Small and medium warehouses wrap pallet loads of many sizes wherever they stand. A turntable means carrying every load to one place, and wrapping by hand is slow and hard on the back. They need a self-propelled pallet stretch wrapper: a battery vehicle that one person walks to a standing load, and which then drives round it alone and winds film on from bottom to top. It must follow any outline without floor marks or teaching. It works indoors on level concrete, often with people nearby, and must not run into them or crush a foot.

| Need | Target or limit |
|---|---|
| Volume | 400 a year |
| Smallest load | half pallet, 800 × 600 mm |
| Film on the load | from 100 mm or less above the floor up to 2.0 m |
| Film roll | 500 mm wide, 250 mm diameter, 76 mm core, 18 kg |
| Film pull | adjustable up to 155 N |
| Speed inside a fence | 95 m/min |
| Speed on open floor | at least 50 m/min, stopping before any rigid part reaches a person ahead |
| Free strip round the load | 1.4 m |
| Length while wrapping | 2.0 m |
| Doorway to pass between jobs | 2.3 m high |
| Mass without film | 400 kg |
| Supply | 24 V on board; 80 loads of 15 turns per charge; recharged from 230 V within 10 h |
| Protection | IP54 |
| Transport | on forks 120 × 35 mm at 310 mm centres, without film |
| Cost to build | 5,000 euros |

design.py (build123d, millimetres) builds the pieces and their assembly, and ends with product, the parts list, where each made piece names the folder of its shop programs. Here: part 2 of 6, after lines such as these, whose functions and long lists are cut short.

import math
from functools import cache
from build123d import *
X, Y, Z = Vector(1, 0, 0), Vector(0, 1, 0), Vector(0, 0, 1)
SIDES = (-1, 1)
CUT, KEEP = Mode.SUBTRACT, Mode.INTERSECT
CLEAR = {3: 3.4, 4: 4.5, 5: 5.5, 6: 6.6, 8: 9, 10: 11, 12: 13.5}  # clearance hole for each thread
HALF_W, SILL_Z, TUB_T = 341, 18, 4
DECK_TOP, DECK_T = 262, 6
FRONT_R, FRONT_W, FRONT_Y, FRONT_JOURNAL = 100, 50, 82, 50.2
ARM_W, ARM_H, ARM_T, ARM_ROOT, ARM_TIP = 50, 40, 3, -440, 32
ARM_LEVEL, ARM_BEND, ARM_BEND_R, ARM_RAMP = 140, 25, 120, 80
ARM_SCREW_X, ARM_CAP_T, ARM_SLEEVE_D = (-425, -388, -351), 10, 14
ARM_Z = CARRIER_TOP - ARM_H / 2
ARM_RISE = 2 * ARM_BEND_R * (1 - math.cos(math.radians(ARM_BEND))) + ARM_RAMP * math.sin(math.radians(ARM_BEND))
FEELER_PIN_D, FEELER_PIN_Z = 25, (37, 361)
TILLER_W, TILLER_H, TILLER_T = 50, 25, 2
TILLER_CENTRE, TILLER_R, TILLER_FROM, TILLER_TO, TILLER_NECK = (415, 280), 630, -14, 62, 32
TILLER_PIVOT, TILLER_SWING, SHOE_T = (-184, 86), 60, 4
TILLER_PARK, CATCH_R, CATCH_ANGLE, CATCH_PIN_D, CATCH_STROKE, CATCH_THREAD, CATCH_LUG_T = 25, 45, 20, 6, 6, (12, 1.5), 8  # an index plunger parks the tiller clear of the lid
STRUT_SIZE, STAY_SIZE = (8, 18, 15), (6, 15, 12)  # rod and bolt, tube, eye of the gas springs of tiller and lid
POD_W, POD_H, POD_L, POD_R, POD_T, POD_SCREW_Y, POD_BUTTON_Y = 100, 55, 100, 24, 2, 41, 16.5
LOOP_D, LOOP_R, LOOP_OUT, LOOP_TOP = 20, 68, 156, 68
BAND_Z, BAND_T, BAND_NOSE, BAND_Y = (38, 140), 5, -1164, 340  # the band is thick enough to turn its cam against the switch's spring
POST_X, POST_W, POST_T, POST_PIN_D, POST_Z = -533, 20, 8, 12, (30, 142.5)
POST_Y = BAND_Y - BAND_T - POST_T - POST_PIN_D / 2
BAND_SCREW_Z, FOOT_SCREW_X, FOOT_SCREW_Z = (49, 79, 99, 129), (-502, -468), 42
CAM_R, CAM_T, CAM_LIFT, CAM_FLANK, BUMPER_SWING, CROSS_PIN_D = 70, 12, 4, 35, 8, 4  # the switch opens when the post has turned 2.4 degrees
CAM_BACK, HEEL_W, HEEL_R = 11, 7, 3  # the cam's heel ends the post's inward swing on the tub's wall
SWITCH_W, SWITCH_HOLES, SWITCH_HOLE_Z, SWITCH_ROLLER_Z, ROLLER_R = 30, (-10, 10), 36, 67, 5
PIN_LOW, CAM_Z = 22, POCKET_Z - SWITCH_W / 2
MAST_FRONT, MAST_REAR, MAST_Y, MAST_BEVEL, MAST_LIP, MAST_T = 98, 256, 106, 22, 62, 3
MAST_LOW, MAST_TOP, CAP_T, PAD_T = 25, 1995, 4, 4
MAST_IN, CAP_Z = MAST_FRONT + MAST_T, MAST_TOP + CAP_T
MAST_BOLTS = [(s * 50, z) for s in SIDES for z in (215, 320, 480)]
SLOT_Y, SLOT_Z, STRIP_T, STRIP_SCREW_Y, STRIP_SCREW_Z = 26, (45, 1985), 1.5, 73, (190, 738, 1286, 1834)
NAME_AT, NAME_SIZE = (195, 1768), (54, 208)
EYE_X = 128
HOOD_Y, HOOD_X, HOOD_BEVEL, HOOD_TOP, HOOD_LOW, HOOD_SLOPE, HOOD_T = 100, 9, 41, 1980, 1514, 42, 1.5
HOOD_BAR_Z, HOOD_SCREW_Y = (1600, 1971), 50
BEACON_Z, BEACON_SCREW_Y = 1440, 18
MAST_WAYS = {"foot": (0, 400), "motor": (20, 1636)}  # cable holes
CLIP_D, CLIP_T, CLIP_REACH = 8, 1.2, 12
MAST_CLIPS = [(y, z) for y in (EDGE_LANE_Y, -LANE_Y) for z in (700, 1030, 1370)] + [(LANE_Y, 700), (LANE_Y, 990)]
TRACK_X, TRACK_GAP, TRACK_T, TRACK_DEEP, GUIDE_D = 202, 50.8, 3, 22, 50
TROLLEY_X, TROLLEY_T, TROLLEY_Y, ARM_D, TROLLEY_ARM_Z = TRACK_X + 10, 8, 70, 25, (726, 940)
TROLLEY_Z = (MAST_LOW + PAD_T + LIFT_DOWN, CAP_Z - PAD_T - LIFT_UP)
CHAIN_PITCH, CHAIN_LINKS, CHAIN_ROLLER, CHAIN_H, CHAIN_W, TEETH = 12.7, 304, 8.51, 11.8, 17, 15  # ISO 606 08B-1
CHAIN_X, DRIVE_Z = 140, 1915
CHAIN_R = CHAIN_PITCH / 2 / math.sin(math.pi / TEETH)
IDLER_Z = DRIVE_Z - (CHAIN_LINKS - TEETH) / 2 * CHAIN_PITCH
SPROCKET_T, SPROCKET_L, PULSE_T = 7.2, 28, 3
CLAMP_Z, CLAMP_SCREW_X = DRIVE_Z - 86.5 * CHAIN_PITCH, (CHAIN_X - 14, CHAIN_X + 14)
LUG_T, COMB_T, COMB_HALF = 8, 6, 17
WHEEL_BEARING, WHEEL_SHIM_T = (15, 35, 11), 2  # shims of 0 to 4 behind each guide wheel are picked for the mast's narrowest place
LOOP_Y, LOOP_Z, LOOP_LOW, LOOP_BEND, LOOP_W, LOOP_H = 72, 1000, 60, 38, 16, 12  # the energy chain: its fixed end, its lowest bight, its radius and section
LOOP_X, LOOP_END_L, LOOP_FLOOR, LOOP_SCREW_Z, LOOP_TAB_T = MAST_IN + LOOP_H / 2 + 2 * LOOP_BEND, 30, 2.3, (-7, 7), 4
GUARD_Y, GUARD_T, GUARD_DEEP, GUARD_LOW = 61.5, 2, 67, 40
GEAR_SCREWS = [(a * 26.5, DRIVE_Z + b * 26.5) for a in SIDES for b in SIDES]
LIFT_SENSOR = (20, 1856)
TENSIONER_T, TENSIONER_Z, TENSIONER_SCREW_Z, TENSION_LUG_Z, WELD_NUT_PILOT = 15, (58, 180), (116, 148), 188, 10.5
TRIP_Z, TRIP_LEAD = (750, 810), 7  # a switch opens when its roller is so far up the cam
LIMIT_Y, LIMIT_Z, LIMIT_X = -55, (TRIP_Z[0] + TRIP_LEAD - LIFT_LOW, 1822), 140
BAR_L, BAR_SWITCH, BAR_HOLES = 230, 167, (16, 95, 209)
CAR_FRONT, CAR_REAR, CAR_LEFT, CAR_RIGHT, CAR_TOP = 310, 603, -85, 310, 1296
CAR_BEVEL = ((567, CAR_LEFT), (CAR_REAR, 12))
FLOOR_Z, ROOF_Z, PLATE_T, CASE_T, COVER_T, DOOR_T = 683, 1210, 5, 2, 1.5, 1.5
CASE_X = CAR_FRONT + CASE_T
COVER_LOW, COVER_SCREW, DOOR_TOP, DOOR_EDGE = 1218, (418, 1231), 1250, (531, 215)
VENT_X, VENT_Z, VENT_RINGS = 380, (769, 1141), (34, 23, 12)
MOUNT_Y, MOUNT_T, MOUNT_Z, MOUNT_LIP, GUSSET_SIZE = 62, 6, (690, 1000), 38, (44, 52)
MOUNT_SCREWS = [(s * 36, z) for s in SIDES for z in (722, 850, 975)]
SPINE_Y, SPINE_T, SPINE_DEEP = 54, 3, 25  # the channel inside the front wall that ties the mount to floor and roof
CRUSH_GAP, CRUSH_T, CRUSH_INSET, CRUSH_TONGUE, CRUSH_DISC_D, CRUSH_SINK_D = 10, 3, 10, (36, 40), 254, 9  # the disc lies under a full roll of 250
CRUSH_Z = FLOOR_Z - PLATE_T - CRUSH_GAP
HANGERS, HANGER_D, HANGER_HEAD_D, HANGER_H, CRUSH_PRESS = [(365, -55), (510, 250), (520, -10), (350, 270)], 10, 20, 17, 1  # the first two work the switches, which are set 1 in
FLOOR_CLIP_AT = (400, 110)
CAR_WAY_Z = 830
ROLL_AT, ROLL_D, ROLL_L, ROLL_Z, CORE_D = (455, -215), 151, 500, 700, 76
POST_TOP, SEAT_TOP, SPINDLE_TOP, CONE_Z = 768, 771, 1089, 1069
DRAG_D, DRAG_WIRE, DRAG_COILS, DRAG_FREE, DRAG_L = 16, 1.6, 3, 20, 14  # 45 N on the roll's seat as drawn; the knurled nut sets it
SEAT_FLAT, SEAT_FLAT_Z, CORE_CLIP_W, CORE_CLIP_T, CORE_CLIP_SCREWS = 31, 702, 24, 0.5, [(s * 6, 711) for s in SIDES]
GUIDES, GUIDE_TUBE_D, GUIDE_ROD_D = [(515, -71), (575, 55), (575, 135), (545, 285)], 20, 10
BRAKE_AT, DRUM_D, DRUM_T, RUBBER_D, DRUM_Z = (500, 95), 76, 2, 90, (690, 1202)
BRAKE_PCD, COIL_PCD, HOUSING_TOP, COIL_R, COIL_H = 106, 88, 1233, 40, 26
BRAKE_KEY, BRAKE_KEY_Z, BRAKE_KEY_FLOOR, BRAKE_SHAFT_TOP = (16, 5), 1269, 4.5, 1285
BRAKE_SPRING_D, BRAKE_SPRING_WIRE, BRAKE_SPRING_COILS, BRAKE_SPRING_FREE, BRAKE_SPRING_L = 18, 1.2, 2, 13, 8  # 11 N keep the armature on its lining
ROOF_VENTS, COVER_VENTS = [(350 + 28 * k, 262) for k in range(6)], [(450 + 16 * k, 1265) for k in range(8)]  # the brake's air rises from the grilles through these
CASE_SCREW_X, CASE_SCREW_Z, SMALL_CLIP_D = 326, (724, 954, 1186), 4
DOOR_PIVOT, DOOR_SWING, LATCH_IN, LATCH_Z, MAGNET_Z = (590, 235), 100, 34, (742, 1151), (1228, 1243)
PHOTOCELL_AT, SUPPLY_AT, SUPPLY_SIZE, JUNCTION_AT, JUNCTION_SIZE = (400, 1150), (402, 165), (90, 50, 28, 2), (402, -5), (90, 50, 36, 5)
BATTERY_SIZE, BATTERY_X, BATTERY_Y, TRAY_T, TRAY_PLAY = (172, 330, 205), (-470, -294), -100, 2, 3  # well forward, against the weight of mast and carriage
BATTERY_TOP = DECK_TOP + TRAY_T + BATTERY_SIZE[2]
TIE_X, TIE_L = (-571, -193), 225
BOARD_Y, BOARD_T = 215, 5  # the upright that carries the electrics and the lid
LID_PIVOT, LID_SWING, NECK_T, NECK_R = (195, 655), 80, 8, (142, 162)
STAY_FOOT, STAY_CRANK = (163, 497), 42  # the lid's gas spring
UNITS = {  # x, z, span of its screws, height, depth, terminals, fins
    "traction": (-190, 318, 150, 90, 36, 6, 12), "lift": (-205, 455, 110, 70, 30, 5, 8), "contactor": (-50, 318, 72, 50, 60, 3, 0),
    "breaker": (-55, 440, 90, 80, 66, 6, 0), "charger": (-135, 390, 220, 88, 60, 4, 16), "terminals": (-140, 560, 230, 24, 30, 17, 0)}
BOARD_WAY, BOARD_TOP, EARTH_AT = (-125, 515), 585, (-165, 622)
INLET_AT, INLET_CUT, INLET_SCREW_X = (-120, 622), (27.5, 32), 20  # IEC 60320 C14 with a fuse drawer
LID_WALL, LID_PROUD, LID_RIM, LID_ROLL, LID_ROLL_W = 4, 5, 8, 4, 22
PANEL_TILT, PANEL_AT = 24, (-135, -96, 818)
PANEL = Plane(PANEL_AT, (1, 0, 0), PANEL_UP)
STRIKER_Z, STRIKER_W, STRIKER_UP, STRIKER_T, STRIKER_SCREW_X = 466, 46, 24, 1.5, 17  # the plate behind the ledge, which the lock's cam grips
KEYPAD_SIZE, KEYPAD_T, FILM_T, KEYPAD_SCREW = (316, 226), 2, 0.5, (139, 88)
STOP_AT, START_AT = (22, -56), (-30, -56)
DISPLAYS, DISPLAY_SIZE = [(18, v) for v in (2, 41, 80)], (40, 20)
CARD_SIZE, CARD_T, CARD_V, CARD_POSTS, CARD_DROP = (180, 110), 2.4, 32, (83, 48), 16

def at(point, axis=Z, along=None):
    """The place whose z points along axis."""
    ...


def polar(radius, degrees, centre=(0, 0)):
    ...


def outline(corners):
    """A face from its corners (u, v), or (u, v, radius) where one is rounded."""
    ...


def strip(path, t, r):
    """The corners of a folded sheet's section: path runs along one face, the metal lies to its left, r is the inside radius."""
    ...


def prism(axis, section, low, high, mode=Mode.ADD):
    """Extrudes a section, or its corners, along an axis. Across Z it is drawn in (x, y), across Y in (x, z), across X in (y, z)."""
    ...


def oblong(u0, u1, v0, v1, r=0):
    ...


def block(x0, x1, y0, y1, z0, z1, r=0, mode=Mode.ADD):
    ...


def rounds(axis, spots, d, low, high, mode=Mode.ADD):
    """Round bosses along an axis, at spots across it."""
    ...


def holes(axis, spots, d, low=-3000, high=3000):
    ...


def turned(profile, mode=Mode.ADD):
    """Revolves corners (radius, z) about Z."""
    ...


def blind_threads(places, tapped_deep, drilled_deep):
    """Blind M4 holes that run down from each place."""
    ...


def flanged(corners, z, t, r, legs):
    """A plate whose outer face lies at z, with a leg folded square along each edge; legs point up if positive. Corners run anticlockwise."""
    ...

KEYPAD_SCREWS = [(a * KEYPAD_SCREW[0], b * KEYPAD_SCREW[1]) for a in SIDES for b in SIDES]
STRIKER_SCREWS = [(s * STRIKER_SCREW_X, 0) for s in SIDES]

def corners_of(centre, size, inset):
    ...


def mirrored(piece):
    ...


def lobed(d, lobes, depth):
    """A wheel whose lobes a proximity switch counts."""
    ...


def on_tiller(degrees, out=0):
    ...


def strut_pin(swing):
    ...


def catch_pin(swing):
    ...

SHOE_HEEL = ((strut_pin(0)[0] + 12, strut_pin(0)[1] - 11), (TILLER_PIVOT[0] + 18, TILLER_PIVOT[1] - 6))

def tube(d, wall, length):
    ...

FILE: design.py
def make_front_axle():
    end = FRONT_Y + FRONT_JOURNAL
    with BuildPart() as axle:  # journals for 6204 bearings
        turned([(0, -end), (9.5, -end), (9.99, 0.5 - end), (9.99, -FRONT_Y), (12.5, -FRONT_Y), (12.5, FRONT_Y), (9.99, FRONT_Y), (9.99, end - 0.5), (9.5, end), (0, end)])
        for s in SIDES:
            turned([(0, s * end), (4, s * end), (4, s * (end - 18)), (3.4, s * (end - 18)), (3.4, s * (end - 23)), (0, s * (end - 25))], CUT)
    return axle.part


def swept(path, w, h, wall):
    """A rectangular tube along a path in the XZ plane, w along Y."""
    with BuildPart() as piece:
        with BuildSketch(Plane(path @ 0, Y, path % 0)):
            RectangleRounded(w, h, 2 * wall)
            RectangleRounded(w - 2 * wall, h - 2 * wall, wall, mode=CUT)
        sweep(path=path)
    return piece.part


def make_feeler_arm():
    with BuildLine(Plane.XZ) as path:
        level = Line((ARM_ROOT, ARM_Z), (ARM_ROOT + ARM_LEVEL, ARM_Z))
        up = JernArc(level @ 1, level % 1, ARM_BEND_R, ARM_BEND)
        ramp = Line(up @ 1, up @ 1 + (up % 1) * ARM_RAMP)
        over = JernArc(ramp @ 1, ramp % 1, ARM_BEND_R, -ARM_BEND)
        Line(over @ 1, (ARM_TIP, ARM_Z + ARM_RISE))
    with BuildPart() as arm:
        add(swept(path.wire(), ARM_W, ARM_H, ARM_T))
        holes(Z, [(x, 0) for x in ARM_SCREW_X], CLEAR[8])
        holes(Z, [(x, 0) for x in ARM_SCREW_X], ARM_SLEEVE_D + 0.5, 0, ARM_Z)  # sleeves carry the bolts' force to the upper wall
        holes(Z, [(0, 0)], FEELER_PIN_D)
    return arm.part


def make_arm_cap():
    with BuildPart() as cap:
        block(-ARM_H / 2, ARM_H / 2, -ARM_W / 2, ARM_W / 2, 0, ARM_CAP_T, 2 * ARM_T)
        holes(Z, [(0, 0)], 10)
    return cap.part


@cache
def bar(d, length):
    with BuildPart() as piece:
        rounds(Z, [(0, 0)], d, 0, length)
    return piece.part


def make_feeler_pin():
    return bar(FEELER_PIN_D, FEELER_PIN_Z[1] - FEELER_PIN_Z[0])


# ---------------------------------------------------------------- tiller

TILLER_WAY = Vector(math.sin(math.radians(TILLER_TO)), 0, math.cos(math.radians(TILLER_TO)))
TILLER_END = Vector(on_tiller(TILLER_TO)[0], 0, on_tiller(TILLER_TO)[1]) + TILLER_WAY * TILLER_NECK
POD = at(TILLER_END, TILLER_WAY, Y.cross(TILLER_WAY))  # z runs up the pod, y across it
POD_BASE_T = 3


def make_tiller():
    with BuildLine(Plane.XZ) as path:
        bow = ThreePointArc(on_tiller(TILLER_FROM), on_tiller(20), on_tiller(TILLER_TO))
        Line(bow @ 1, (TILLER_END.X, TILLER_END.Z))
    return swept(path.wire(), TILLER_W, TILLER_H, TILLER_T)


@cache
def make_tiller_shoe():
    px, pz = strut_pin(0)
    with BuildPart() as shoe:
        prism(Y, [(*on_tiller(-11, 14), 4), (px - 11, pz + 20, 20), (px - 11, pz - 11, 10), (*SHOE_HEEL[0], 10), (*SHOE_HEEL[1], 16), (*on_tiller(-11, -14), 4)], -SHOE_T / 2, SHOE_T / 2)
        holes(Y, [TILLER_PIVOT], 10.5)
        holes(Y, [strut_pin(0)], STRUT_SIZE[0] + 0.3)
    return shoe.part


CATCH_Y = TILLER_W / 2 + SHOE_T + CATCH_LUG_T


def make_catch_lug():
    """On the right shoe; the pin of its plunger drops into the carrier's cheek."""
    with BuildSketch() as plan:
        root, eye = Vector(*on_tiller(TILLER_FROM)), Vector(*catch_pin(0))
        SlotCenterPoint((root + eye) / 2, eye, 24)
    with BuildPart() as lug:
        prism(Y, plan.sketch, CATCH_Y - CATCH_LUG_T, CATCH_Y)
        holes(Y, [catch_pin(0)], CATCH_THREAD[0])
    return lug.part


def pod_section(inset=0):
    return oblong(inset - POD_H / 2, POD_H / 2 - inset, inset - POD_W / 2, POD_W / 2 - inset, POD_R - inset)


def make_pod_base():
    with BuildPart() as base:
        prism(Z, pod_section(), 0, POD_BASE_T)
        block(-8, 8, -18, 18, 0, POD_BASE_T, 4, CUT)
    return base.part


def make_pod():
    with BuildPart() as pod:
        prism(Z, pod_section(), POD_BASE_T, POD_L)
        prism(Z, pod_section(POD_T), POD_BASE_T, POD_L, CUT)
    return pod.part


@cache
def make_pod_pillar():
    with BuildPart() as pillar:
        rounds(Z, [(0, 0)], 10, POD_BASE_T, POD_L)
        blind_threads([Pos(0, 0, POD_L)], 11, 14)
    return pillar.part


def make_pod_face():
    with BuildPart() as face:
        prism(Z, pod_section(), POD_L, POD_L + 2)
        holes(Z, [(0, s * POD_BUTTON_Y) for s in SIDES], 22.3)  # IEC 60947-5-1 D22
        holes(Z, [(0, s * POD_SCREW_Y) for s in SIDES], CLEAR[4])
    return face.part


@cache
def make_handle_loop():
    """One half of the handle, from the pod's side round to the tiller's."""
    with BuildLine(Plane.YZ) as path:
        out = Line((POD_W / 2, LOOP_TOP), (LOOP_OUT - LOOP_R, LOOP_TOP))
        bow = JernArc(out @ 1, out % 1, LOOP_R, -180)
        Line(bow @ 1, (TILLER_W / 2, LOOP_TOP - 2 * LOOP_R))
    with BuildPart() as loop:
        with BuildSketch(Plane((0, POD_W / 2, LOOP_TOP), X, Y)):
            Circle(LOOP_D / 2)
            Circle(LOOP_D / 2 - 2, mode=CUT)
        sweep(path=path.wire())
    return loop.part


# ---------------------------------------------------------------- bumper


def make_bumper_band():
    x = POST_X + POST_W / 2
    with BuildPart() as band:
        prism(Z, strip([(x, BAND_Y), (BAND_NOSE, BAND_Y), (BAND_NOSE, -BAND_Y), (x, -BAND_Y)], BAND_T, BAND_Y - BAND_T), *BAND_Z)
        holes(Y, [(POST_X, z) for z in BAND_SCREW_Z], CLEAR[5])
    return band.part


@cache
def make_bumper_leaf():
    with BuildPart() as leaf:
        prism(Y, oblong(-POST_W / 2, POST_W / 2, *POST_Z), POST_PIN_D / 2, POST_PIN_D / 2 + POST_T)
        holes(Y, [(0, z) for z in BAND_SCREW_Z], 5)
    return leaf.part


@cache
def make_clamp_strip():
    y = POST_PIN_D / 2 + POST_T + BAND_T
    with BuildPart() as clamp:
        prism(Y, oblong(-POST_W / 2, POST_W / 2, BAND_Z[0] - 2, BAND_Z[1] + 2, 2), y, y + 3)
        holes(Y, [(0, z) for z in BAND_SCREW_Z], CLEAR[5])
    return clamp.part


def make_cam_pin():
    with BuildPart() as pin:  # the welding fixture holds its cross hole in line with the leaf
        rounds(Z, [(0, 0)], POST_PIN_D, 0, 184)
        holes(X, [(0, CAM_Z - PIN_LOW)], CROSS_PIN_D)
    return pin.part


def make_bumper_pin():
    return bar(POST_PIN_D, 130)


@cache
def make_bumper_lug():
    wall = HALF_W - TUB_T - POST_Y
    with BuildPart() as lug:
        prism(Z, [(-14, -wall + 2, 6), (13, -wall + 2), (13, -wall), (36, -wall), (36, 0, 6), (10, 14, 10), (-14, 14, 10)], -2.5, 2.5)
        holes(Z, [(0, 0)], POST_PIN_D + 0.3)
    return lug.part


def make_left_foot():
    wall = TUB_T - HALF_W
    with BuildPart() as foot:
        prism(X, strip([(wall, FOOT_SCREW_Z + 14), (wall, POST_Z[0] - 3), (wall + 30, POST_Z[0] - 3)], 3, 3), -514, -455)
        prism(Z, [(POST_X - 13, wall + 6, 2), (-514, wall + 6), (-514, wall + 30), (POST_X - 13, wall + 30, 8)], POST_Z[0] - 3, POST_Z[0])
        block(POST_X - 13, -518, wall + 1, wall + 10, POST_Z[0] - 3, POST_Z[0], 2)
        holes(Z, [(POST_X, -POST_Y)], POST_PIN_D + 0.3)
        holes(Y, [(x, FOOT_SCREW_Z) for x in FOOT_SCREW_X], CLEAR[6])
    return foot.part


def make_right_foot():
    return mirrored(make_left_foot())


def make_bumper_cam():
    """The switch's roller lies in its notch until the band is hit; the round lobes beside it keep the switch from being crushed, and the heel keeps the roller on them."""
    lobe = CAM_R + CAM_LIFT - ROLLER_R
    root = CAM_R - ROLLER_R / math.cos(math.radians(CAM_FLANK))
    lip = 12 * math.tan(math.radians(CAM_FLANK))
    wall, swing = HALF_W - TUB_T - POST_Y, math.radians(BUMPER_SWING)
    tip = HEEL_R + (wall - HEEL_R - (CAM_BACK - HEEL_R) * math.cos(swing)) / math.sin(swing)
    heel = [(tip, -CAM_BACK, HEEL_R), (tip, HEEL_W - CAM_BACK, HEEL_R), (15, HEEL_W - CAM_BACK, 1.5)]
    with BuildPart() as cam:
        prism(Z, [(-15, -CAM_BACK, 8), *heel, (15, 20, 20), (28, 50, 20), (28, root + lip), (12, root + lip), (0, root, 2), (-12, root + lip), (-28, root + lip), (-28, 50, 20), (-15, 20, 20)], -CAM_T / 2, CAM_T / 2)
        rounds(Z, [(0, 0)], 2 * lobe, -CAM_T / 2, CAM_T / 2, KEEP)
        holes(Z, [(0, 0)], POST_PIN_D)
        holes(X, [(0, 0)], CROSS_PIN_D)
    return cam.part


# ---------------------------------------------------------------- mast and lift

BAR_LOW = (LIMIT_Z[0] + BAR_SWITCH, LIMIT_Z[1] - BAR_SWITCH)  # the lower bar hangs head down
BAR_SCREW_Z = [BAR_LOW[0] - h for h in BAR_HOLES[:2]] + [BAR_LOW[1] + h for h in BAR_HOLES[::2]]
STRIP_SCREWS = [(s * STRIP_SCREW_Y, z) for s in SIDES for z in STRIP_SCREW_Z]
HOOD_SCREWS = [(s * HOOD_SCREW_Y, z) for s in SIDES for z in HOOD_BAR_Z]
BEACON_SCREWS = [(s * BEACON_SCREW_Y, BEACON_Z) for s in SIDES]
CLIP_SCREWS = [(y - math.copysign(CLIP_REACH, y), z) for y, z in MAST_CLIPS]


def make_mast():
    half = [(MAST_REAR, MAST_LIP), (MAST_REAR, MAST_Y - MAST_BEVEL), (MAST_REAR - MAST_BEVEL, MAST_Y), (MAST_FRONT, MAST_Y)]
    with BuildPart() as mast:
        prism(Z, strip(half + [(x, -y) for x, y in half[::-1]], MAST_T, MAST_T), MAST_LOW, MAST_TOP)
        for spots, d in ((MAST_BOLTS, CLEAR[10]), (MAST_WAYS.values(), 45), (CLIP_SCREWS, 4), ([(0, DRIVE_Z)], 60.3), (GEAR_SCREWS, CLEAR[6]), ([LIFT_SENSOR], 12.5), (HOOD_SCREWS, CLEAR[5]),
                         (BEACON_SCREWS, CLEAR[4]), ([(0, BEACON_Z)], 12.5), ([(0, z) for z in TENSIONER_SCREW_Z], WELD_NUT_PILOT + 0.1)):
            holes(X, spots, d, 0, MAST_IN)
        holes(X, [(LOOP_Y, LOOP_Z + z) for z in LOOP_SCREW_Z], 3, 0, MAST_IN)
        holes(X, STRIP_SCREWS, 4, MAST_REAR - MAST_T, 300)
        holes(Y, [(x, CLAMP_Z) for x in CLAMP_SCREW_X], 10, 0, 200)  # the chain clamp's screws go in through these
        holes(Y, [(LIMIT_X, z) for z in BAR_SCREW_Z], CLEAR[5], -200, 0)
        holes(Y, corners_of(NAME_AT, NAME_SIZE, 5), 3, -200, 0)
    return mast.part


@cache
def make_track():
    half, wall = TRACK_GAP / 2 + TRACK_T, MAST_Y - MAST_T
    with BuildPart() as track:
        prism(Z, strip([(half, wall - TRACK_DEEP), (half, wall), (-half, wall), (-half, wall - TRACK_DEEP)], TRACK_T, TRACK_T), MAST_LOW + 2, MAST_TOP - 2)
    return track.part


def make_chain_guard():
    """Keeps the energy chain away from the roller chain and its idler."""
    with BuildPart() as guard:
        prism(Y, [(MAST_IN, GUARD_LOW), (MAST_IN + GUARD_DEEP, GUARD_LOW, 10), (MAST_IN + GUARD_DEEP, LOOP_Z, 20), (MAST_IN, LOOP_Z)], GUARD_Y, GUARD_Y + GUARD_T)
        holes(Y, [(x, CLAMP_Z) for x in CLAMP_SCREW_X], 10)
    return guard.part


def make_mast_cap():
    y, top, rear = MAST_Y + CAP_T + 0.2, CAP_Z + CAP_T, MAST_REAR - MAST_BEVEL - 4
    with BuildPart() as cap:
        prism(X, strip([(y, top - 20), (y, top), (-y, top), (-y, top - 20)], CAP_T, CAP_T), MAST_FRONT, rear)
        prism(Y, oblong(MAST_FRONT - 20, rear, top - 20, top + 20, 8), -200, 200, KEEP)
        flat = y - 2 * CAP_T
        prism(Z, [(rear, -flat + 3), (rear + 6, -flat + 3), (MAST_REAR, MAST_BEVEL - MAST_Y), (MAST_REAR, MAST_Y - MAST_BEVEL), (rear + 6, flat - 3), (rear, flat - 3)], top - CAP_T, top)
        holes(Z, [(EYE_X, 0)], CLEAR[10])  # the eye hoists the mast alone
    return cap.part


def make_left_strip():
    y = MAST_Y - MAST_BEVEL - 2
    with BuildPart() as cover:
        prism(X, [(-y, MAST_LOW), (SLOT_Y - 4, MAST_LOW), (SLOT_Y - 4, SLOT_Z[0]), (-SLOT_Y, SLOT_Z[0]), (-SLOT_Y, SLOT_Z[1]), (SLOT_Y - 4, SLOT_Z[1]), (SLOT_Y - 4, MAST_TOP), (-y, MAST_TOP)], MAST_REAR, MAST_REAR + STRIP_T)
        holes(X, STRIP_SCREWS[:4], CLEAR[4])
    return cover.part


def make_right_strip():
    x = MAST_REAR + STRIP_T
    with BuildPart() as cover:
        prism(Z, strip([(x - 20, SLOT_Y), (x, SLOT_Y), (x, MAST_Y - MAST_BEVEL - 2)], STRIP_T, STRIP_T), MAST_LOW, MAST_TOP)
        holes(X, STRIP_SCREWS[4:], CLEAR[4])
    return cover.part


def hood_plan(inset=0):
    y, x, bevel = HOOD_Y - inset, HOOD_X + inset, HOOD_BEVEL - inset * (2 - math.sqrt(2))
    return [(MAST_FRONT, y), (x + bevel, y), (x, y - bevel), (x, bevel - y), (x + bevel, -y), (MAST_FRONT, -y)]


def hood_low(x):
    return HOOD_LOW + (MAST_FRONT - x) * math.tan(math.radians(HOOD_SLOPE))


def make_hood():
    plan, setback = hood_plan(), 2 * HOOD_T * math.tan(math.pi / 8)
    with BuildPart() as hood:
        prism(Z, strip(plan, HOOD_T, HOOD_T), HOOD_LOW - 5, HOOD_TOP)
        for k, (a, b) in enumerate(zip(plan, plan[1:])):  # each face is cut square to itself; the bends end level
            way = Vector(*b) - Vector(*a)
            first, last = setback * (k > 0), way.length - setback * (k < 4)
            prism(Plane(a, way, way.cross(Z)), [(first, 1400), (last, 1400), (last, hood_low(b[0])), (first, hood_low(a[0]))], -3, 3, CUT)
            if k:
                corner, before, on = Vector(*a), (Vector(*a) - Vector(*plan[k - 1])).normalized(), way.normalized()
                centre = corner + on * setback + Z.cross(on) * 2 * HOOD_T
                prism(Z, [tuple(p)[:2] for p in (centre, centre - Z.cross(before) * 5, centre - Z.cross(on) * 5)], 1400, hood_low(a[0]), CUT)
    return hood.part


def make_hood_top():
    plan = hood_plan(HOOD_T)
    with BuildPart() as top:
        prism(Z, [plan[0], *((*p, 2) for p in plan[1:-1]), plan[-1]], HOOD_TOP - HOOD_T, HOOD_TOP)
    return top.part


HOOD_CHIN = Plane((MAST_FRONT, 0, HOOD_LOW + 3), (math.cos(math.radians(HOOD_SLOPE)), 0, -math.sin(math.radians(HOOD_SLOPE))), (math.sin(math.radians(HOOD_SLOPE)), 0, math.cos(math.radians(HOOD_SLOPE))))


def make_hood_chin():
    slope = math.radians(HOOD_SLOPE)
    with BuildPart() as chin:
        prism(Z, [(min((x - MAST_FRONT) / math.cos(slope), -2), y, 2) for x, y in hood_plan(HOOD_T)], 0, HOOD_T)
        with BuildSketch() as vents:
            with GridLocations(1, 24, 1, 5):
                with Locations((-60, 0)):
                    SlotOverall(60, 6)
        prism(Z, vents.sketch, 0, HOOD_T, CUT)
    return chin.part


@cache
def make_hood_bar():
    with BuildPart() as cross:
        prism(X, oblong(HOOD_T - HOOD_Y, HOOD_Y - HOOD_T, -7, 7), MAST_FRONT - 5, MAST_FRONT)
        holes(X, [(s * HOOD_SCREW_Y, 0) for s in SIDES], 5)
    return cross.part


def make_lift_pulse_wheel():
    with BuildPart() as wheel:
        prism(Z, lobed(140, 12, 18), 0, PULSE_T)
        holes(Z, [(0, 0)], 20.2)
        block(0, 13, -3.1, 3.1, 0, PULSE_T, mode=CUT)  # DIN 6885 key 6
    return wheel.part


def make_tensioner():
    with BuildPart() as slide:
        prism(X, oblong(-21, 21, *TENSIONER_Z, 3), MAST_IN, MAST_IN + TENSIONER_T)
        prism(X, oblong(-5.5, 5.5, TENSIONER_SCREW_Z[0] - 6, TENSIONER_SCREW_Z[1] + 18, 5.5), 0, 200, CUT)  # more than one pitch of take-up
        holes(X, [(0, IDLER_Z)], 12)
    return slide.part


def make_tension_lug():
    with BuildPart() as lug:
        prism(Z, [(MAST_IN, -21), (MAST_IN + 17, -21, 3), (MAST_IN + 17, 21, 3), (MAST_IN, 21)], TENSION_LUG_Z, TENSION_LUG_Z + 8)
        holes(Z, [(MAST_IN + 9, 0)], 8)
    return lug.part


@cache
def make_switch_bar():
    with BuildPart() as stand:
        block(-10, 10, MAST_T - MAST_Y, LIMIT_Y - SWITCH_W / 2, 0, BAR_L)
        holes(Y, [(0, z) for z in BAR_HOLES], 5)
        holes(Y, [(0, BAR_SWITCH + u) for u in SWITCH_HOLES], 4)
    return stand.part


def make_trolley_plate():
    with BuildPart() as plate:
        prism(X, oblong(-TROLLEY_Y, TROLLEY_Y, *TROLLEY_Z, 8), TROLLEY_X, TROLLEY_X + TROLLEY_T)
        holes(X, [(0, z) for z in TROLLEY_ARM_Z], ARM_D + 0.3)
        holes(X, [(0, CAR_WAY_Z + 40)], 30)
    return plate.part


GUIDE_IN, GUIDE_OUT = MAST_Y - MAST_T - TRACK_DEEP + 2, MAST_Y - MAST_T - TRACK_T - 0.4
AXLE_SHOULDER = GUIDE_IN - WHEEL_SHIM_T


@cache
def make_trolley_axle():
    r = WHEEL_BEARING[0] / 2 - 0.01
    half = [(10, AXLE_SHOULDER), (r, AXLE_SHOULDER), (r, GUIDE_OUT - 3), (r - 0.5, GUIDE_OUT - 2.5), (0, GUIDE_OUT - 2.5)]
    with BuildPart() as axle:  # 15 g6 for two 6202
        turned(half + [(u, -z) for u, z in half[::-1]])
    return axle.part


@cache
def make_guide_wheel():
    r, w, seat, deep = GUIDE_D / 2, GUIDE_OUT - GUIDE_IN, WHEEL_BEARING[1] / 2 - 0.04, WHEEL_BEARING[2]
    with BuildPart() as wheel:  # pressed over a 6202; its face guides the trolley sideways
        turned([(seat + 0.5, 0), (r - 0.5, 0), (r, 0.5), (r, w - 3), (r - 3, w), (13, w), (13, deep), (seat, deep), (seat, 0.5)])
    return wheel.part


@cache
def make_trolley_arm():
    return bar(ARM_D, CASE_X - MOUNT_T - TROLLEY_X)


def make_carriage_mount():
    with BuildPart() as mount:
        low, high = MOUNT_Z
        prism(Y, strip([(CASE_X - MOUNT_LIP, low), (CASE_X, low), (CASE_X, high), (CASE_X - MOUNT_LIP, high)], MOUNT_T, 8), -MOUNT_Y, MOUNT_Y)
        holes(X, MOUNT_SCREWS, 6)
        holes(X, [(0, CAR_WAY_Z)], 30)
    return mount.part


def make_arm_gusset():
    x, z, (reach, drop) = CASE_X - MOUNT_T, TROLLEY_ARM_Z[1] - ARM_D / 2, GUSSET_SIZE
    with BuildPart() as gusset:  # its corner is cut back from the arm's own seam
        prism(Y, [(x - reach, z), (x - reach, z - 4), (x - 4, z - drop), (x, z - drop), (x, z - 7), (x - 7, z)], -MOUNT_T / 2, MOUNT_T / 2)
    return gusset.part


LUG_Y, CLAMP_Y = CHAIN_R + CHAIN_H / 2 + 0.3, CHAIN_R - CHAIN_H / 2 - 0.3


def make_chain_lug():
    with BuildPart() as lug:
        prism(Y, [(CHAIN_X - 20, CLAMP_Z - 25, 5), (CHAIN_X + 22, CLAMP_Z - 25), (TROLLEY_X, CLAMP_Z - 40), (TROLLEY_X, CLAMP_Z + 40), (CHAIN_X + 22, CLAMP_Z + 25), (CHAIN_X - 20, CLAMP_Z + 25, 5)], LUG_Y, LUG_Y + LUG_T)
        prism(Y, oblong(CHAIN_X - COMB_T / 2 - 0.15, CHAIN_X + COMB_T / 2 + 0.15, CLAMP_Z - COMB_HALF - 0.15, CLAMP_Z + COMB_HALF + 0.15), 0, 100, CUT)
        holes(Y, [(x, CLAMP_Z) for x in CLAMP_SCREW_X], CLEAR[5])
    return lug.part


def make_loop_tab():
    """Carries the energy chain's moving end."""
    x, edge = LOOP_X + LOOP_H / 2, LOOP_Y + LOOP_W / 2
    with BuildPart() as tab:
        prism(X, [(LUG_Y + LUG_T, CLAMP_Z - 20), (edge, CLAMP_Z - 20, 3), (edge, CLAMP_Z + 20, 3), (LUG_Y + LUG_T, CLAMP_Z + 20)], x, x + LOOP_TAB_T)
        holes(X, [(LOOP_Y, CLAMP_Z + z) for z in LOOP_SCREW_Z], 3)
    return tab.part


def make_chain_comb():
    """Its three teeth stand between the rollers of the chain and carry the carriage."""
    seat, tip = CHAIN_ROLLER / 2 + 0.2, CHAIN_R - 3
    with BuildPart() as comb:
        prism(X, oblong(tip, LUG_Y + LUG_T, CLAMP_Z - COMB_HALF, CLAMP_Z + COMB_HALF), CHAIN_X - COMB_T / 2, CHAIN_X + COMB_T / 2)
        for z in (CLAMP_Z + (k - 1.5) * CHAIN_PITCH for k in range(4)):
            prism(X, [(tip - 1, z - seat), (CHAIN_R + seat, z - seat, seat), (CHAIN_R + seat, z + seat, seat), (tip - 1, z + seat)], 0, 200, CUT)
    return comb.part

def make_chain_clamp():
    with BuildPart() as clamp:  # keeps the chain in the comb
        block(CHAIN_X - 19, CHAIN_X + 19, CLAMP_Y - 7, LUG_Y, CLAMP_Z - 10, CLAMP_Z + 10, 2)
        block(CHAIN_X - CHAIN_W / 2 - 0.5, CHAIN_X + CHAIN_W / 2 + 0.5, CLAMP_Y, LUG_Y, 0, 2000, mode=CUT)
        holes(Y, [(x, CLAMP_Z) for x in CLAMP_SCREW_X], 5)
    return clamp.part


TRIP_X = LIMIT_X - SWITCH_HOLE_Z + SWITCH_ROLLER_Z + ROLLER_R - CAM_LIFT


def make_trip_cam():
    low, high = TRIP_Z
    with BuildPart() as cam:
        prism(Y, [(TROLLEY_X, low), (TROLLEY_X, high), (TRIP_X + 6, high), (TRIP_X, high - 12), (TRIP_X, low + 12), (TRIP_X + 6, low)], LIMIT_Y - 4, LIMIT_Y + 4)
    return cam.part


# ---------------------------------------------------------------- film carriage

BEVEL_WAY = (Vector(*CAR_BEVEL[1]) - Vector(*CAR_BEVEL[0])).normalized()
BEVEL = Plane(Vector(*CAR_BEVEL[0]) + BEVEL_WAY * LATCH_IN, BEVEL_WAY, BEVEL_WAY.cross(Z))  # the door's slanted face, at its latches: y is up, z is outward
BOLT_DEEP, KEEPER_D, REED_DEEP = 15, 6, 20
PIN_HOLE, KEEPER_HOLE = 7.97, 5.97  # reamed tight for m6 pins
KEEPER_AT = tuple(BEVEL.from_local_coords((0, 0, KEEPER_D / 2 + 0.2 - BOLT_DEEP)))[:2]  # the latches' bolts drop behind a pin
REED_SCREWS = [tuple(BEVEL.from_local_coords((s * 13, 0, -REED_DEEP)))[:2] for s in SIDES]
BRAKE_SCREWS = [polar(BRAKE_PCD / 2, 45 + 90 * k) for k in range(4)]
COIL_SCREWS = [polar(COIL_PCD / 2, 90 * k) for k in range(4)]
SUPPLY_SCREWS = [(x, y + s * size[0] / 2) for (x, y), size in ((SUPPLY_AT, SUPPLY_SIZE), (JUNCTION_AT, JUNCTION_SIZE)) for s in SIDES]
DOOR_STOP = polar(22, 90 + DOOR_SWING + math.degrees(math.asin(10 / 22)), DOOR_PIVOT)
CASE_LEFT, CASE_RIGHT = CAR_LEFT + COVER_T, CAR_RIGHT - COVER_T
ROOF_WAY = (345, 78)
HANGER_ROLLER = HANGER_HEAD_D / 2 + ROLLER_R - CAM_LIFT + CRUSH_PRESS  # from a hanger's axis to the middle of the switch's roller
CRUSH_SWITCHES = [at((x - s * (HANGER_ROLLER + SWITCH_ROLLER_Z - CRUSH_PRESS), y, FLOOR_Z + SWITCH_W / 2), X * s, Y * s) for (x, y), s in zip(HANGERS, SIDES)]
CRUSH_SCREW_AT = [place * at((u, SWITCH_W / 2, SWITCH_HOLE_Z), Y) for place in CRUSH_SWITCHES for u in SWITCH_HOLES]


def floor_plan():
    x, y = ROLL_AT
    return outline([(CASE_X, CAR_LEFT, 6), (x - 66, y - 54, 46), (x + 62, y - 54, 46), (*CAR_BEVEL[0], 20), (*CAR_BEVEL[1], 6), (CAR_REAR, CASE_RIGHT - 14, 10), (CAR_REAR - 40, CASE_RIGHT, 10), (CASE_X, CASE_RIGHT, 6)])


def slots(axis, spots, wide, long, low, high):
    with BuildSketch() as vents:
        with Locations(*spots):
            SlotOverall(long, wide, rotation=90)
    prism(axis, vents.sketch, low, high, CUT)


def make_carriage_floor():
    with BuildPart() as floor:
        prism(Z, floor_plan(), FLOOR_Z - PLATE_T, FLOOR_Z)
        holes(Z, [ROLL_AT], 25.3)
        holes(Z, GUIDES, CLEAR[5])
        holes(Z, [BRAKE_AT], CLEAR[8])
        holes(Z, HANGERS, HANGER_D + 0.6)  # loose enough for the crush plate to tilt
        holes(Z, [*(tuple(place.position)[:2] for place in CRUSH_SCREW_AT), (FLOOR_CLIP_AT[0] - CLIP_REACH, FLOOR_CLIP_AT[1])], 4)
        holes(Z, [KEEPER_AT], KEEPER_HOLE)
        holes(Z, [DOOR_PIVOT, DOOR_STOP], PIN_HOLE)
    return floor.part


def make_carriage_roof():
    rear = CAR_REAR - DOOR_T
    with BuildPart() as roof:
        prism(Z, [(CASE_X, CASE_LEFT + CASE_T, 3), (CAR_BEVEL[0][0] - 2, CASE_LEFT + CASE_T, 4), (rear, CAR_BEVEL[1][1] + 4, 6), (rear, DOOR_EDGE[1] - 10), (rear - 1, DOOR_EDGE[1]), (rear - 1, CASE_RIGHT - CASE_T, 6), (CASE_X, CASE_RIGHT - CASE_T, 3)], ROOF_Z, ROOF_Z + PLATE_T)
        holes(Z, [BRAKE_AT], 94)
        holes(Z, [(BRAKE_AT[0] + u, BRAKE_AT[1] + v) for u, v in BRAKE_SCREWS], 5)
        holes(Z, GUIDES, CLEAR[5])
        holes(Z, [KEEPER_AT], KEEPER_HOLE)
        holes(Z, [DOOR_PIVOT, DOOR_STOP], PIN_HOLE)
        holes(Z, REED_SCREWS + SUPPLY_SCREWS, 4)
        holes(Z, [ROOF_WAY], 30)
        slots(Z, ROOF_VENTS, 16, 60, ROOF_Z, CAR_TOP)
    return roof.part


def make_carriage_case():
    with BuildPart() as case:
        prism(Z, strip([(500, CASE_RIGHT), (CASE_X, CASE_RIGHT), (CASE_X, CASE_LEFT), (436, CASE_LEFT), (496, -48)], CASE_T, CASE_T), FLOOR_Z, ROOF_Z)
        for y in (CASE_LEFT, CASE_RIGHT - CASE_T):  # ears for the cover's screws
            prism(Y, [(340, ROOF_Z), (428, ROOF_Z), (428, COVER_SCREW[1] + 12, 5), (340, COVER_SCREW[1] + 12, 5)], y, y + CASE_T)
        holes(Y, [COVER_SCREW], 6.4)  # for M5 clinch nuts
        with BuildSketch() as vent:
            for k, r in enumerate(VENT_RINGS):
                for a in range(45 * (k % 2), 360, 90):
                    gap = math.degrees(5 / r)
                    SlotArc(Edge.make_three_point_arc(*(polar(r, a + b) for b in (gap, 45, 90 - gap))), 5)
            Circle(3)
        for z in VENT_Z:
            prism(Y, vent.sketch.moved(Pos(VENT_X, z)), CAR_LEFT, CAR_LEFT + 10, CUT)
        holes(X, MOUNT_SCREWS, CLEAR[6], 0, 330)
        holes(X, [(0, CAR_WAY_Z)], 30, 0, 330)
        holes(Y, [PHOTOCELL_AT], 18.5, 200, 400)
        holes(Y, [(CASE_SCREW_X, z) for z in CASE_SCREW_Z], CLEAR[4], CAR_LEFT, 0)
    return case.part


def make_carriage_spine():
    """Plug-welded to the front wall, and welded to floor and roof; the mount's screws clamp it."""
    x = CASE_X + CASE_T
    with BuildPart() as spine:
        prism(Z, strip([(x + SPINE_DEEP, SPINE_Y), (x, SPINE_Y), (x, -SPINE_Y), (x + SPINE_DEEP, -SPINE_Y)], SPINE_T, SPINE_T), FLOOR_Z, ROOF_Z)
        holes(X, MOUNT_SCREWS, CLEAR[6])
        holes(X, [(0, CAR_WAY_Z)], 40)
        holes(X, [(0, z) for z in (760, 910, 1040, 1150)], 12)
    return spine.part


def crush_blank():
    (x, y), (half, reach), k = ROLL_AT, CRUSH_TONGUE, CRUSH_INSET
    with BuildPart() as plate:
        prism(Z, [(CASE_X + k, CAR_LEFT + k / 2, 6), (x - half, y - reach, 8), (x + half, y - reach, 8), (CAR_BEVEL[0][0] - k, CAR_LEFT, 20), (CAR_REAR - k, CAR_BEVEL[1][1], 20),
                  (CAR_REAR - k, CASE_RIGHT - k, 30), (CASE_X + k, CASE_RIGHT - k, 6)], CRUSH_Z - CRUSH_T, CRUSH_Z)
        rounds(Z, [ROLL_AT], CRUSH_DISC_D, CRUSH_Z - CRUSH_T, CRUSH_Z)
        holes(Z, GUIDES, 14)  # the heads of the rollers' screws pass into these
        holes(Z, [BRAKE_AT], 18)
    return plate.part


def make_crush_plate():
    """Hangs under the floor, and gives way upward wherever it meets something."""
    with BuildPart() as plate:
        add(crush_blank())
        with Locations(*(at((u, v, CRUSH_Z - CRUSH_T), -Z) for u, v in HANGERS)):
            CounterSinkHole(CLEAR[4] / 2, CRUSH_SINK_D / 2, counter_sink_angle=90)
    return plate.part


@cache
def make_plate_hanger():
    """Its head rests on the floor. As it rises, its cone pushes a switch's roller aside, which then runs on the round below."""
    r, head, top, slope = HANGER_D / 2, HANGER_HEAD_D / 2, FLOOR_Z + HANGER_H, math.tan(math.radians(CAM_FLANK))
    cone = FLOOR_Z + SWITCH_W / 2 - (head - HANGER_ROLLER + ROLLER_R / math.cos(math.radians(CAM_FLANK))) / slope
    with BuildPart() as hanger:
        turned([(0, CRUSH_Z), (r - 0.5, CRUSH_Z), (r, CRUSH_Z + 0.5), (r, FLOOR_Z), (head, FLOOR_Z), (head, cone), (head - (top - cone) * slope, top), (0, top)])
        blind_threads([at((0, 0, CRUSH_Z), -Z)], 11, 14)
    return hanger.part


def make_carriage_cover():
    deep, notch = COVER_LOW - CAR_TOP, DOOR_TOP + 3
    with BuildPart() as cover:
        flanged([(CAR_FRONT, CAR_LEFT), *CAR_BEVEL, (CAR_REAR, CAR_RIGHT), (CAR_FRONT, CAR_RIGHT)], CAR_TOP, COVER_T, COVER_T, [deep, notch - CAR_TOP, deep, deep, deep])
        prism(Y, [(505, 1200), (505, COVER_LOW), (DOOR_EDGE[0] - 4, COVER_LOW, 8), (DOOR_EDGE[0] - 4, notch, 24), (600, notch), (600, 1200)], CAR_LEFT - 1, CAR_LEFT + 3, CUT)
        prism(X, oblong(-20, 256, 1200, notch, 2), CAR_REAR - 3, CAR_REAR + 1, CUT)
        holes(Y, [COVER_SCREW], CLEAR[5])
        slots(Y, COVER_VENTS, 6, 36, 0, 400)
    return cover.part


def make_door():
    with BuildPart() as door:
        prism(Z, strip([(DOOR_EDGE[0], CAR_LEFT), *CAR_BEVEL, (CAR_REAR, DOOR_EDGE[1])], DOOR_T, DOOR_T), FLOOR_Z + 1, DOOR_TOP)
        prism(Y, [(DOOR_EDGE[0], 600), (700, 600), (700, DOOR_TOP), (DOOR_EDGE[0], DOOR_TOP, 20)], -200, 400, KEEP)
        for z in LATCH_Z:
            prism(BEVEL, oblong(-13, 13, z - 44, z + 44, 1), -5, 5, CUT)
        holes(BEVEL, [(0, z) for z in MAGNET_Z], CLEAR[4], -5, 5)
    return door.part


@cache
def make_door_lug():
    face = CAR_REAR - DOOR_T - DOOR_PIVOT[0]
    with BuildPart() as lug:  # the tail meets the stop pin when the door is open
        prism(Z, [(face, -52), (face, 6, 5), (6, 11), (6, 28, 3), (-6, 28, 3), (-6, 11), (-11, 6, 5), (-11, -25, 10), (2, -52)], 0, PLATE_T)
        holes(Z, [(0, 0)], 8.3)
    return lug.part


def make_roll_post():
    low = FLOOR_Z - PLATE_T
    with BuildPart() as post:
        turned([(0, low), (11.5, low), (12.5, low + 1), (12.5, POST_TOP - 1), (11.5, POST_TOP), (5, POST_TOP), (5, POST_TOP - 22), (4.25, POST_TOP - 22), (4.25, POST_TOP - 28), (0, POST_TOP - 30.5)])
    return post.part


def make_drag_disc():
    return tube(90, 28, 2)


def make_roll_seat():
    low, top, r = FLOOR_Z + 2, SEAT_TOP, CORE_D / 2 - 0.25
    with BuildPart() as seat:  # takes a 76 mm film core
        turned([(13.2, low), (48, low), (48, low + 3), (41, low + 3), (41, ROLL_Z), (r, ROLL_Z), (r, 746), (22, top), (13.2, top), (12.7, top - 0.5), (12.7, low + 0.5)])
        block(SEAT_FLAT, r + 1, -r, r, SEAT_FLAT_Z, top, mode=CUT)
        blind_threads([at((SEAT_FLAT, y, z), X) for y, z in CORE_CLIP_SCREWS], 11, 14)
    return seat.part


def make_core_clip():
    """Presses inside the film's core, so that the roll takes the seat round with it."""
    t, half = CORE_CLIP_T, CORE_CLIP_W / 2
    crest = math.sqrt((CORE_D / 2) ** 2 - half ** 2) - t
    with BuildPart() as clip:
        prism(Y, strip([(SEAT_FLAT + 2, 748), (crest + 0.05, 738), (SEAT_FLAT, 719), (SEAT_FLAT, SEAT_FLAT_Z + 2)], t, 4 * t), -half, half)
        holes(X, CORE_CLIP_SCREWS, CLEAR[4])
    return clip.part


def make_drag_spring():
    return tube(DRAG_D, DRAG_WIRE, DRAG_L)


SPINDLE_LOW, SPINDLE_THREADS = POST_TOP - 18, (62, 30)
DRAG_Z = SEAT_TOP + 2.5


def make_spindle():
    return bar(10, SPINDLE_TOP - SPINDLE_LOW)


def make_roll_cone():
    low, r = CONE_Z, CORE_D / 2 - 0.5
    with BuildPart() as cone:
        turned([(5, low), (r - 1, low), (r, low + 1), (r, low + 7), (22, low + 34), (0, low + 34), (0, low + 30.5), (4.25, low + 28), (4.25, low + 23), (5, low + 23)])
    return cone.part


GUIDE_Z = (FLOOR_Z + 6, ROOF_Z - 6.5)


@cache
def make_guide_rod():
    r, low, high = GUIDE_ROD_D / 2, GUIDE_Z[0] + 5, GUIDE_Z[1] - 5.1
    with BuildPart() as rod:  # 8 g6 for two 688
        turned([(0, FLOOR_Z), (3.7, FLOOR_Z), (3.99, FLOOR_Z + 0.3), (3.99, low), (r, low), (r, high), (3.99, high), (3.99, ROOF_Z - 0.3), (3.7, ROOF_Z), (0, ROOF_Z)])
        for z, s in ((FLOOR_Z, 1), (ROOF_Z, -1)):
            turned([(0, z), (2.5, z), (2.5, z + s * 13), (2.1, z + s * 13), (2.1, z + s * 16), (0, z + s * 17.3)], CUT)
    return rod.part


@cache
def make_guide_tube():
    r, length = GUIDE_TUBE_D / 2, GUIDE_Z[1] - GUIDE_Z[0]
    with BuildPart() as roller:  # its ends are bored M6 for 688 bearings
        end = [(r - 2.5, 5), (7.995, 5), (7.995, 0.3), (8.3, 0), (r, 0)]
        turned([*end, *((u, length - z) for u, z in end[::-1])])
    return roller.part


def make_drum_tube():
    return tube(DRUM_D, DRUM_T, DRUM_Z[1] - DRUM_Z[0])


def make_drum_rubber():
    return tube(RUBBER_D, (RUBBER_D - DRUM_D) / 2, DRUM_Z[1] - DRUM_Z[0] - 6)


def make_drum_foot():
    z, r = DRUM_Z[0], DRUM_D / 2 - DRUM_T - 0.1
    with BuildPart() as foot:  # N7 seat for a 6202
        turned([(18, z - 3), (DRUM_D / 2, z - 3), (DRUM_D / 2, z), (r, z), (r, z + 14), (r - 1, z + 15), (12.5, z + 15), (12.5, z + 9), (17.49, z + 9), (17.49, z - 2.5)])
    return foot.part


def make_drum_head():
    z, r, seat = DRUM_Z[1], DRUM_D / 2 - DRUM_T - 0.1, ROOF_Z + PLATE_T
    with BuildPart() as head:  # 17 k5 for a 6203, then 15 g6 on which the brake's hub slides
        turned([(0, z - 12), (r - 1, z - 12), (r, z - 11), (r, z), (DRUM_D / 2, z), (DRUM_D / 2, z + 3), (11, z + 3), (11, seat), (8.5, seat), (8.5, seat + 13), (7.49, seat + 14), (7.49, BRAKE_SHAFT_TOP - 0.5), (7, BRAKE_SHAFT_TOP),
                (3, BRAKE_SHAFT_TOP), (3, BRAKE_SHAFT_TOP - 12), (2.5, BRAKE_SHAFT_TOP - 12), (2.5, BRAKE_SHAFT_TOP - 16), (0, BRAKE_SHAFT_TOP - 17.5)])
        prism(X, [(u, BRAKE_KEY_Z + v, r) for u, v, r in key_section(*BRAKE_KEY)], BRAKE_KEY_FLOOR, 8, CUT)  # DIN 6885
    return head.part


def make_brake_spring():
    return tube(BRAKE_SPRING_D, BRAKE_SPRING_WIRE, BRAKE_SPRING_L)


def make_drum_stub():
    top = DRUM_Z[0] + 9
    with BuildPart() as stub:  # 15 k5 for a 6202
        turned([(4, FLOOR_Z + 1), (10, FLOOR_Z + 1), (10, top - 11), (7.5, top - 11), (7.5, top - 0.5), (7, top), (4, top)])
    return stub.part


def make_brake_housing():
    seat = ROOF_Z + PLATE_T
    with BuildPart() as housing:  # pilot in the roof; a 6203 finds its own depth in the H7 seat, and retaining compound holds it there
        turned([(20.5, ROOF_Z), (46.3, ROOF_Z), (46.8, ROOF_Z + 0.5), (46.8, seat), (60, seat), (60, HOUSING_TOP - 1), (59, HOUSING_TOP), (17, HOUSING_TOP), (17, seat + 13), (20.01, seat + 13), (20.01, ROOF_Z + 0.5)])
        holes(Z, BRAKE_SCREWS, CLEAR[5])
        blind_threads([Pos(x, y, HOUSING_TOP) for x, y in COIL_SCREWS], 11, 14)
    return housing.part


# ---------------------------------------------------------------- batteries, electrics, lid fittings

NECK_X = [PANEL_AT[0] + s * KEYPAD_SCREW[0] for s in SIDES]
BOARD_X = (NECK_X[0] - NECK_T / 2 - 0.5 - BOARD_T, NECK_X[1] + NECK_T / 2 + 0.5 + BOARD_T)
NECK_LEG, NECK_W, LID_BAR_T = 225, 20, 5
LID_STOPS = [polar(40, a + s * math.degrees(math.asin((NECK_W / 2 + 4.25) / 40)), LID_PIVOT) for a, s in ((NECK_LEG - LID_SWING, -1), (NECK_LEG, 1))]
STAY_HEAD = polar(STAY_CRANK, NECK_LEG, LID_PIVOT)


def unit_screws(name):
    x, z, span = UNITS[name][:3]
    return [(x + s * span / 2, z) for s in SIDES]


def make_battery_tray():
    reach = [side / 2 + TRAY_PLAY + TRAY_T for side in BATTERY_SIZE[:2]]
    with BuildPart() as tray:
        flanged([c[:2] for c in oblong(BATTERY_X[0] - reach[0], BATTERY_X[1] + reach[0], BATTERY_Y - reach[1], BATTERY_Y + reach[1])], DECK_TOP, TRAY_T, TRAY_T, [25] * 4)
    return tray.part


def make_battery_bar():
    with BuildPart() as clamp:
        prism(X, strip([(BATTERY_Y - 20, BATTERY_TOP + 20), (BATTERY_Y - 20, BATTERY_TOP), (BATTERY_Y + 20, BATTERY_TOP), (BATTERY_Y + 20, BATTERY_TOP + 20)], 2, 2), TIE_X[0] - 15, TIE_X[1] + 15)
        holes(Z, [(x, BATTERY_Y) for x in TIE_X], CLEAR[6])
    return clamp.part


def make_upright():
    back, (y, z), (u, v) = BOARD_Y + BOARD_T, LID_PIVOT, INLET_AT
    with BuildPart() as upright:
        prism(Z, strip([(BOARD_X[1], 130), (BOARD_X[1], back), (BOARD_X[0], back), (BOARD_X[0], 130)], BOARD_T, BOARD_T), DECK_TOP, BOARD_TOP)
        for x in (BOARD_X[0], BOARD_X[1] - BOARD_T):
            prism(X, [(130, BOARD_TOP), (back - 12, BOARD_TOP), (back - 12, z + 14, 12), (y - 8, z + 44, 8), (y - 32, z + 44, 8), (y - 45, z - 40, 30)], x, x + BOARD_T)
        holes(X, [LID_PIVOT], 8.2)
        holes(X, LID_STOPS, 5)
        holes(X, [STAY_FOOT], CLEAR[6], PANEL_AT[0], 100)
        prism(Y, [(u - 60, BOARD_TOP), (u + 32, BOARD_TOP), (u + 32, v + 24, 8), (u - 60, v + 24, 8)], BOARD_Y, back)
        prism(Y, oblong(u - INLET_CUT[0] / 2, u + INLET_CUT[0] / 2, v - INLET_CUT[1] / 2, v + INLET_CUT[1] / 2, 2), BOARD_Y, back, CUT)
        holes(Y, [(u + s * INLET_SCREW_X, v) for s in SIDES], 3)
        holes(Y, [EARTH_AT], CLEAR[5])
        holes(Y, [spot for name in UNITS for spot in unit_screws(name)], 5)
        holes(Y, [BOARD_WAY], 30)
    return upright.part


@cache
def make_lid_bar():
    with BuildPart() as pad:
        block(-10, 10, -KEYPAD_SCREW[1] - 8, KEYPAD_SCREW[1] + 8, -LID_WALL - 0.1 - LID_BAR_T, -LID_WALL - 0.1, 4)
        holes(Z, [(0, s * KEYPAD_SCREW[1]) for s in SIDES], 5)
    return pad.part


@cache
def make_swan_neck():
    """The lid's hinge arm, which dips under the ledge of the body."""
    under = lambda v, drop=0: tuple(PANEL.from_local_coords((0, v, -LID_WALL - 0.1 - LID_BAR_T - drop)))[1:]
    leg = Pos(*LID_PIVOT) * Rot(0, 0, NECK_LEG)
    with BuildSketch() as shape:
        with BuildLine():
            ThreePointArc(*(polar(NECK_R[0], a, LID_PIVOT) for a in (132, 180, NECK_LEG)))
            ThreePointArc(*(polar(NECK_R[1], a, LID_PIVOT) for a in (140, 180, NECK_LEG)))
            Line(polar(NECK_R[0], NECK_LEG, LID_PIVOT), polar(NECK_R[1], NECK_LEG, LID_PIVOT))
            Polyline(polar(NECK_R[0], 132, LID_PIVOT), under(104, 14), under(78, 8), under(78), under(-70), under(-70, 10), under(80, 38), polar(NECK_R[1], 140, LID_PIVOT))
        make_face()
        add(outline(oblong(-NECK_W / 2, NECK_R[1], -NECK_W / 2, NECK_W / 2, NECK_W / 2)).moved(leg))
    with BuildPart() as neck:
        prism(X, shape.sketch, -NECK_T / 2, NECK_T / 2)
        holes(X, [LID_PIVOT], 8.3)
        holes(X, [STAY_HEAD], 6)
    return neck.part


def make_striker():
    with BuildPart() as plate:
        block(-STRIKER_W / 2, STRIKER_W / 2, -5, STRIKER_UP, 0, STRIKER_T, 3)
        holes(Z, STRIKER_SCREWS, CLEAR[4])
    return plate.part


CARD_SCREWS = corners_of((0, CARD_V), (2 * CARD_POSTS[0], 2 * CARD_POSTS[1]), 0)


def keypad_openings():
    holes(Z, KEYPAD_SCREWS, CLEAR[5])
    holes(Z, [STOP_AT, START_AT], 22.3)  # IEC 60947-5-1 D22
    for u, v in DISPLAYS:
        block(u - DISPLAY_SIZE[0] / 2, u + DISPLAY_SIZE[0] / 2, v - DISPLAY_SIZE[1] / 2, v + DISPLAY_SIZE[1] / 2, -5, 5, 1, CUT)


def make_keypad_plate():
    w, h = KEYPAD_SIZE
    with BuildPart() as plate:
        block(-w / 2, w / 2, -h / 2, h / 2, 0, KEYPAD_T, 3)
        keypad_openings()
        holes(Z, CARD_SCREWS, 4.2)
        block(-50, -46, 20, 44, 0, KEYPAD_T, 2, CUT)  # for the membrane's tail
    return plate.part


def make_control_card():
    w, h = CARD_SIZE
    with BuildPart() as card:
        block(-w / 2, w / 2, -h / 2, h / 2, 0, CARD_T)
        holes(Z, corners_of((0, 0), (2 * CARD_POSTS[0], 2 * CARD_POSTS[1]), 0), 3.2)
    return card.part


# ---------------------------------------------------------------- standard parts

ACROSS = {4: 7, 5: 8, 6: 10, 8: 13, 10: 16, 12: 18, 20: 30}
KEY = {3: 2, 4: 2.5, 5: 3, 6: 4, 8: 5, 10: 6}
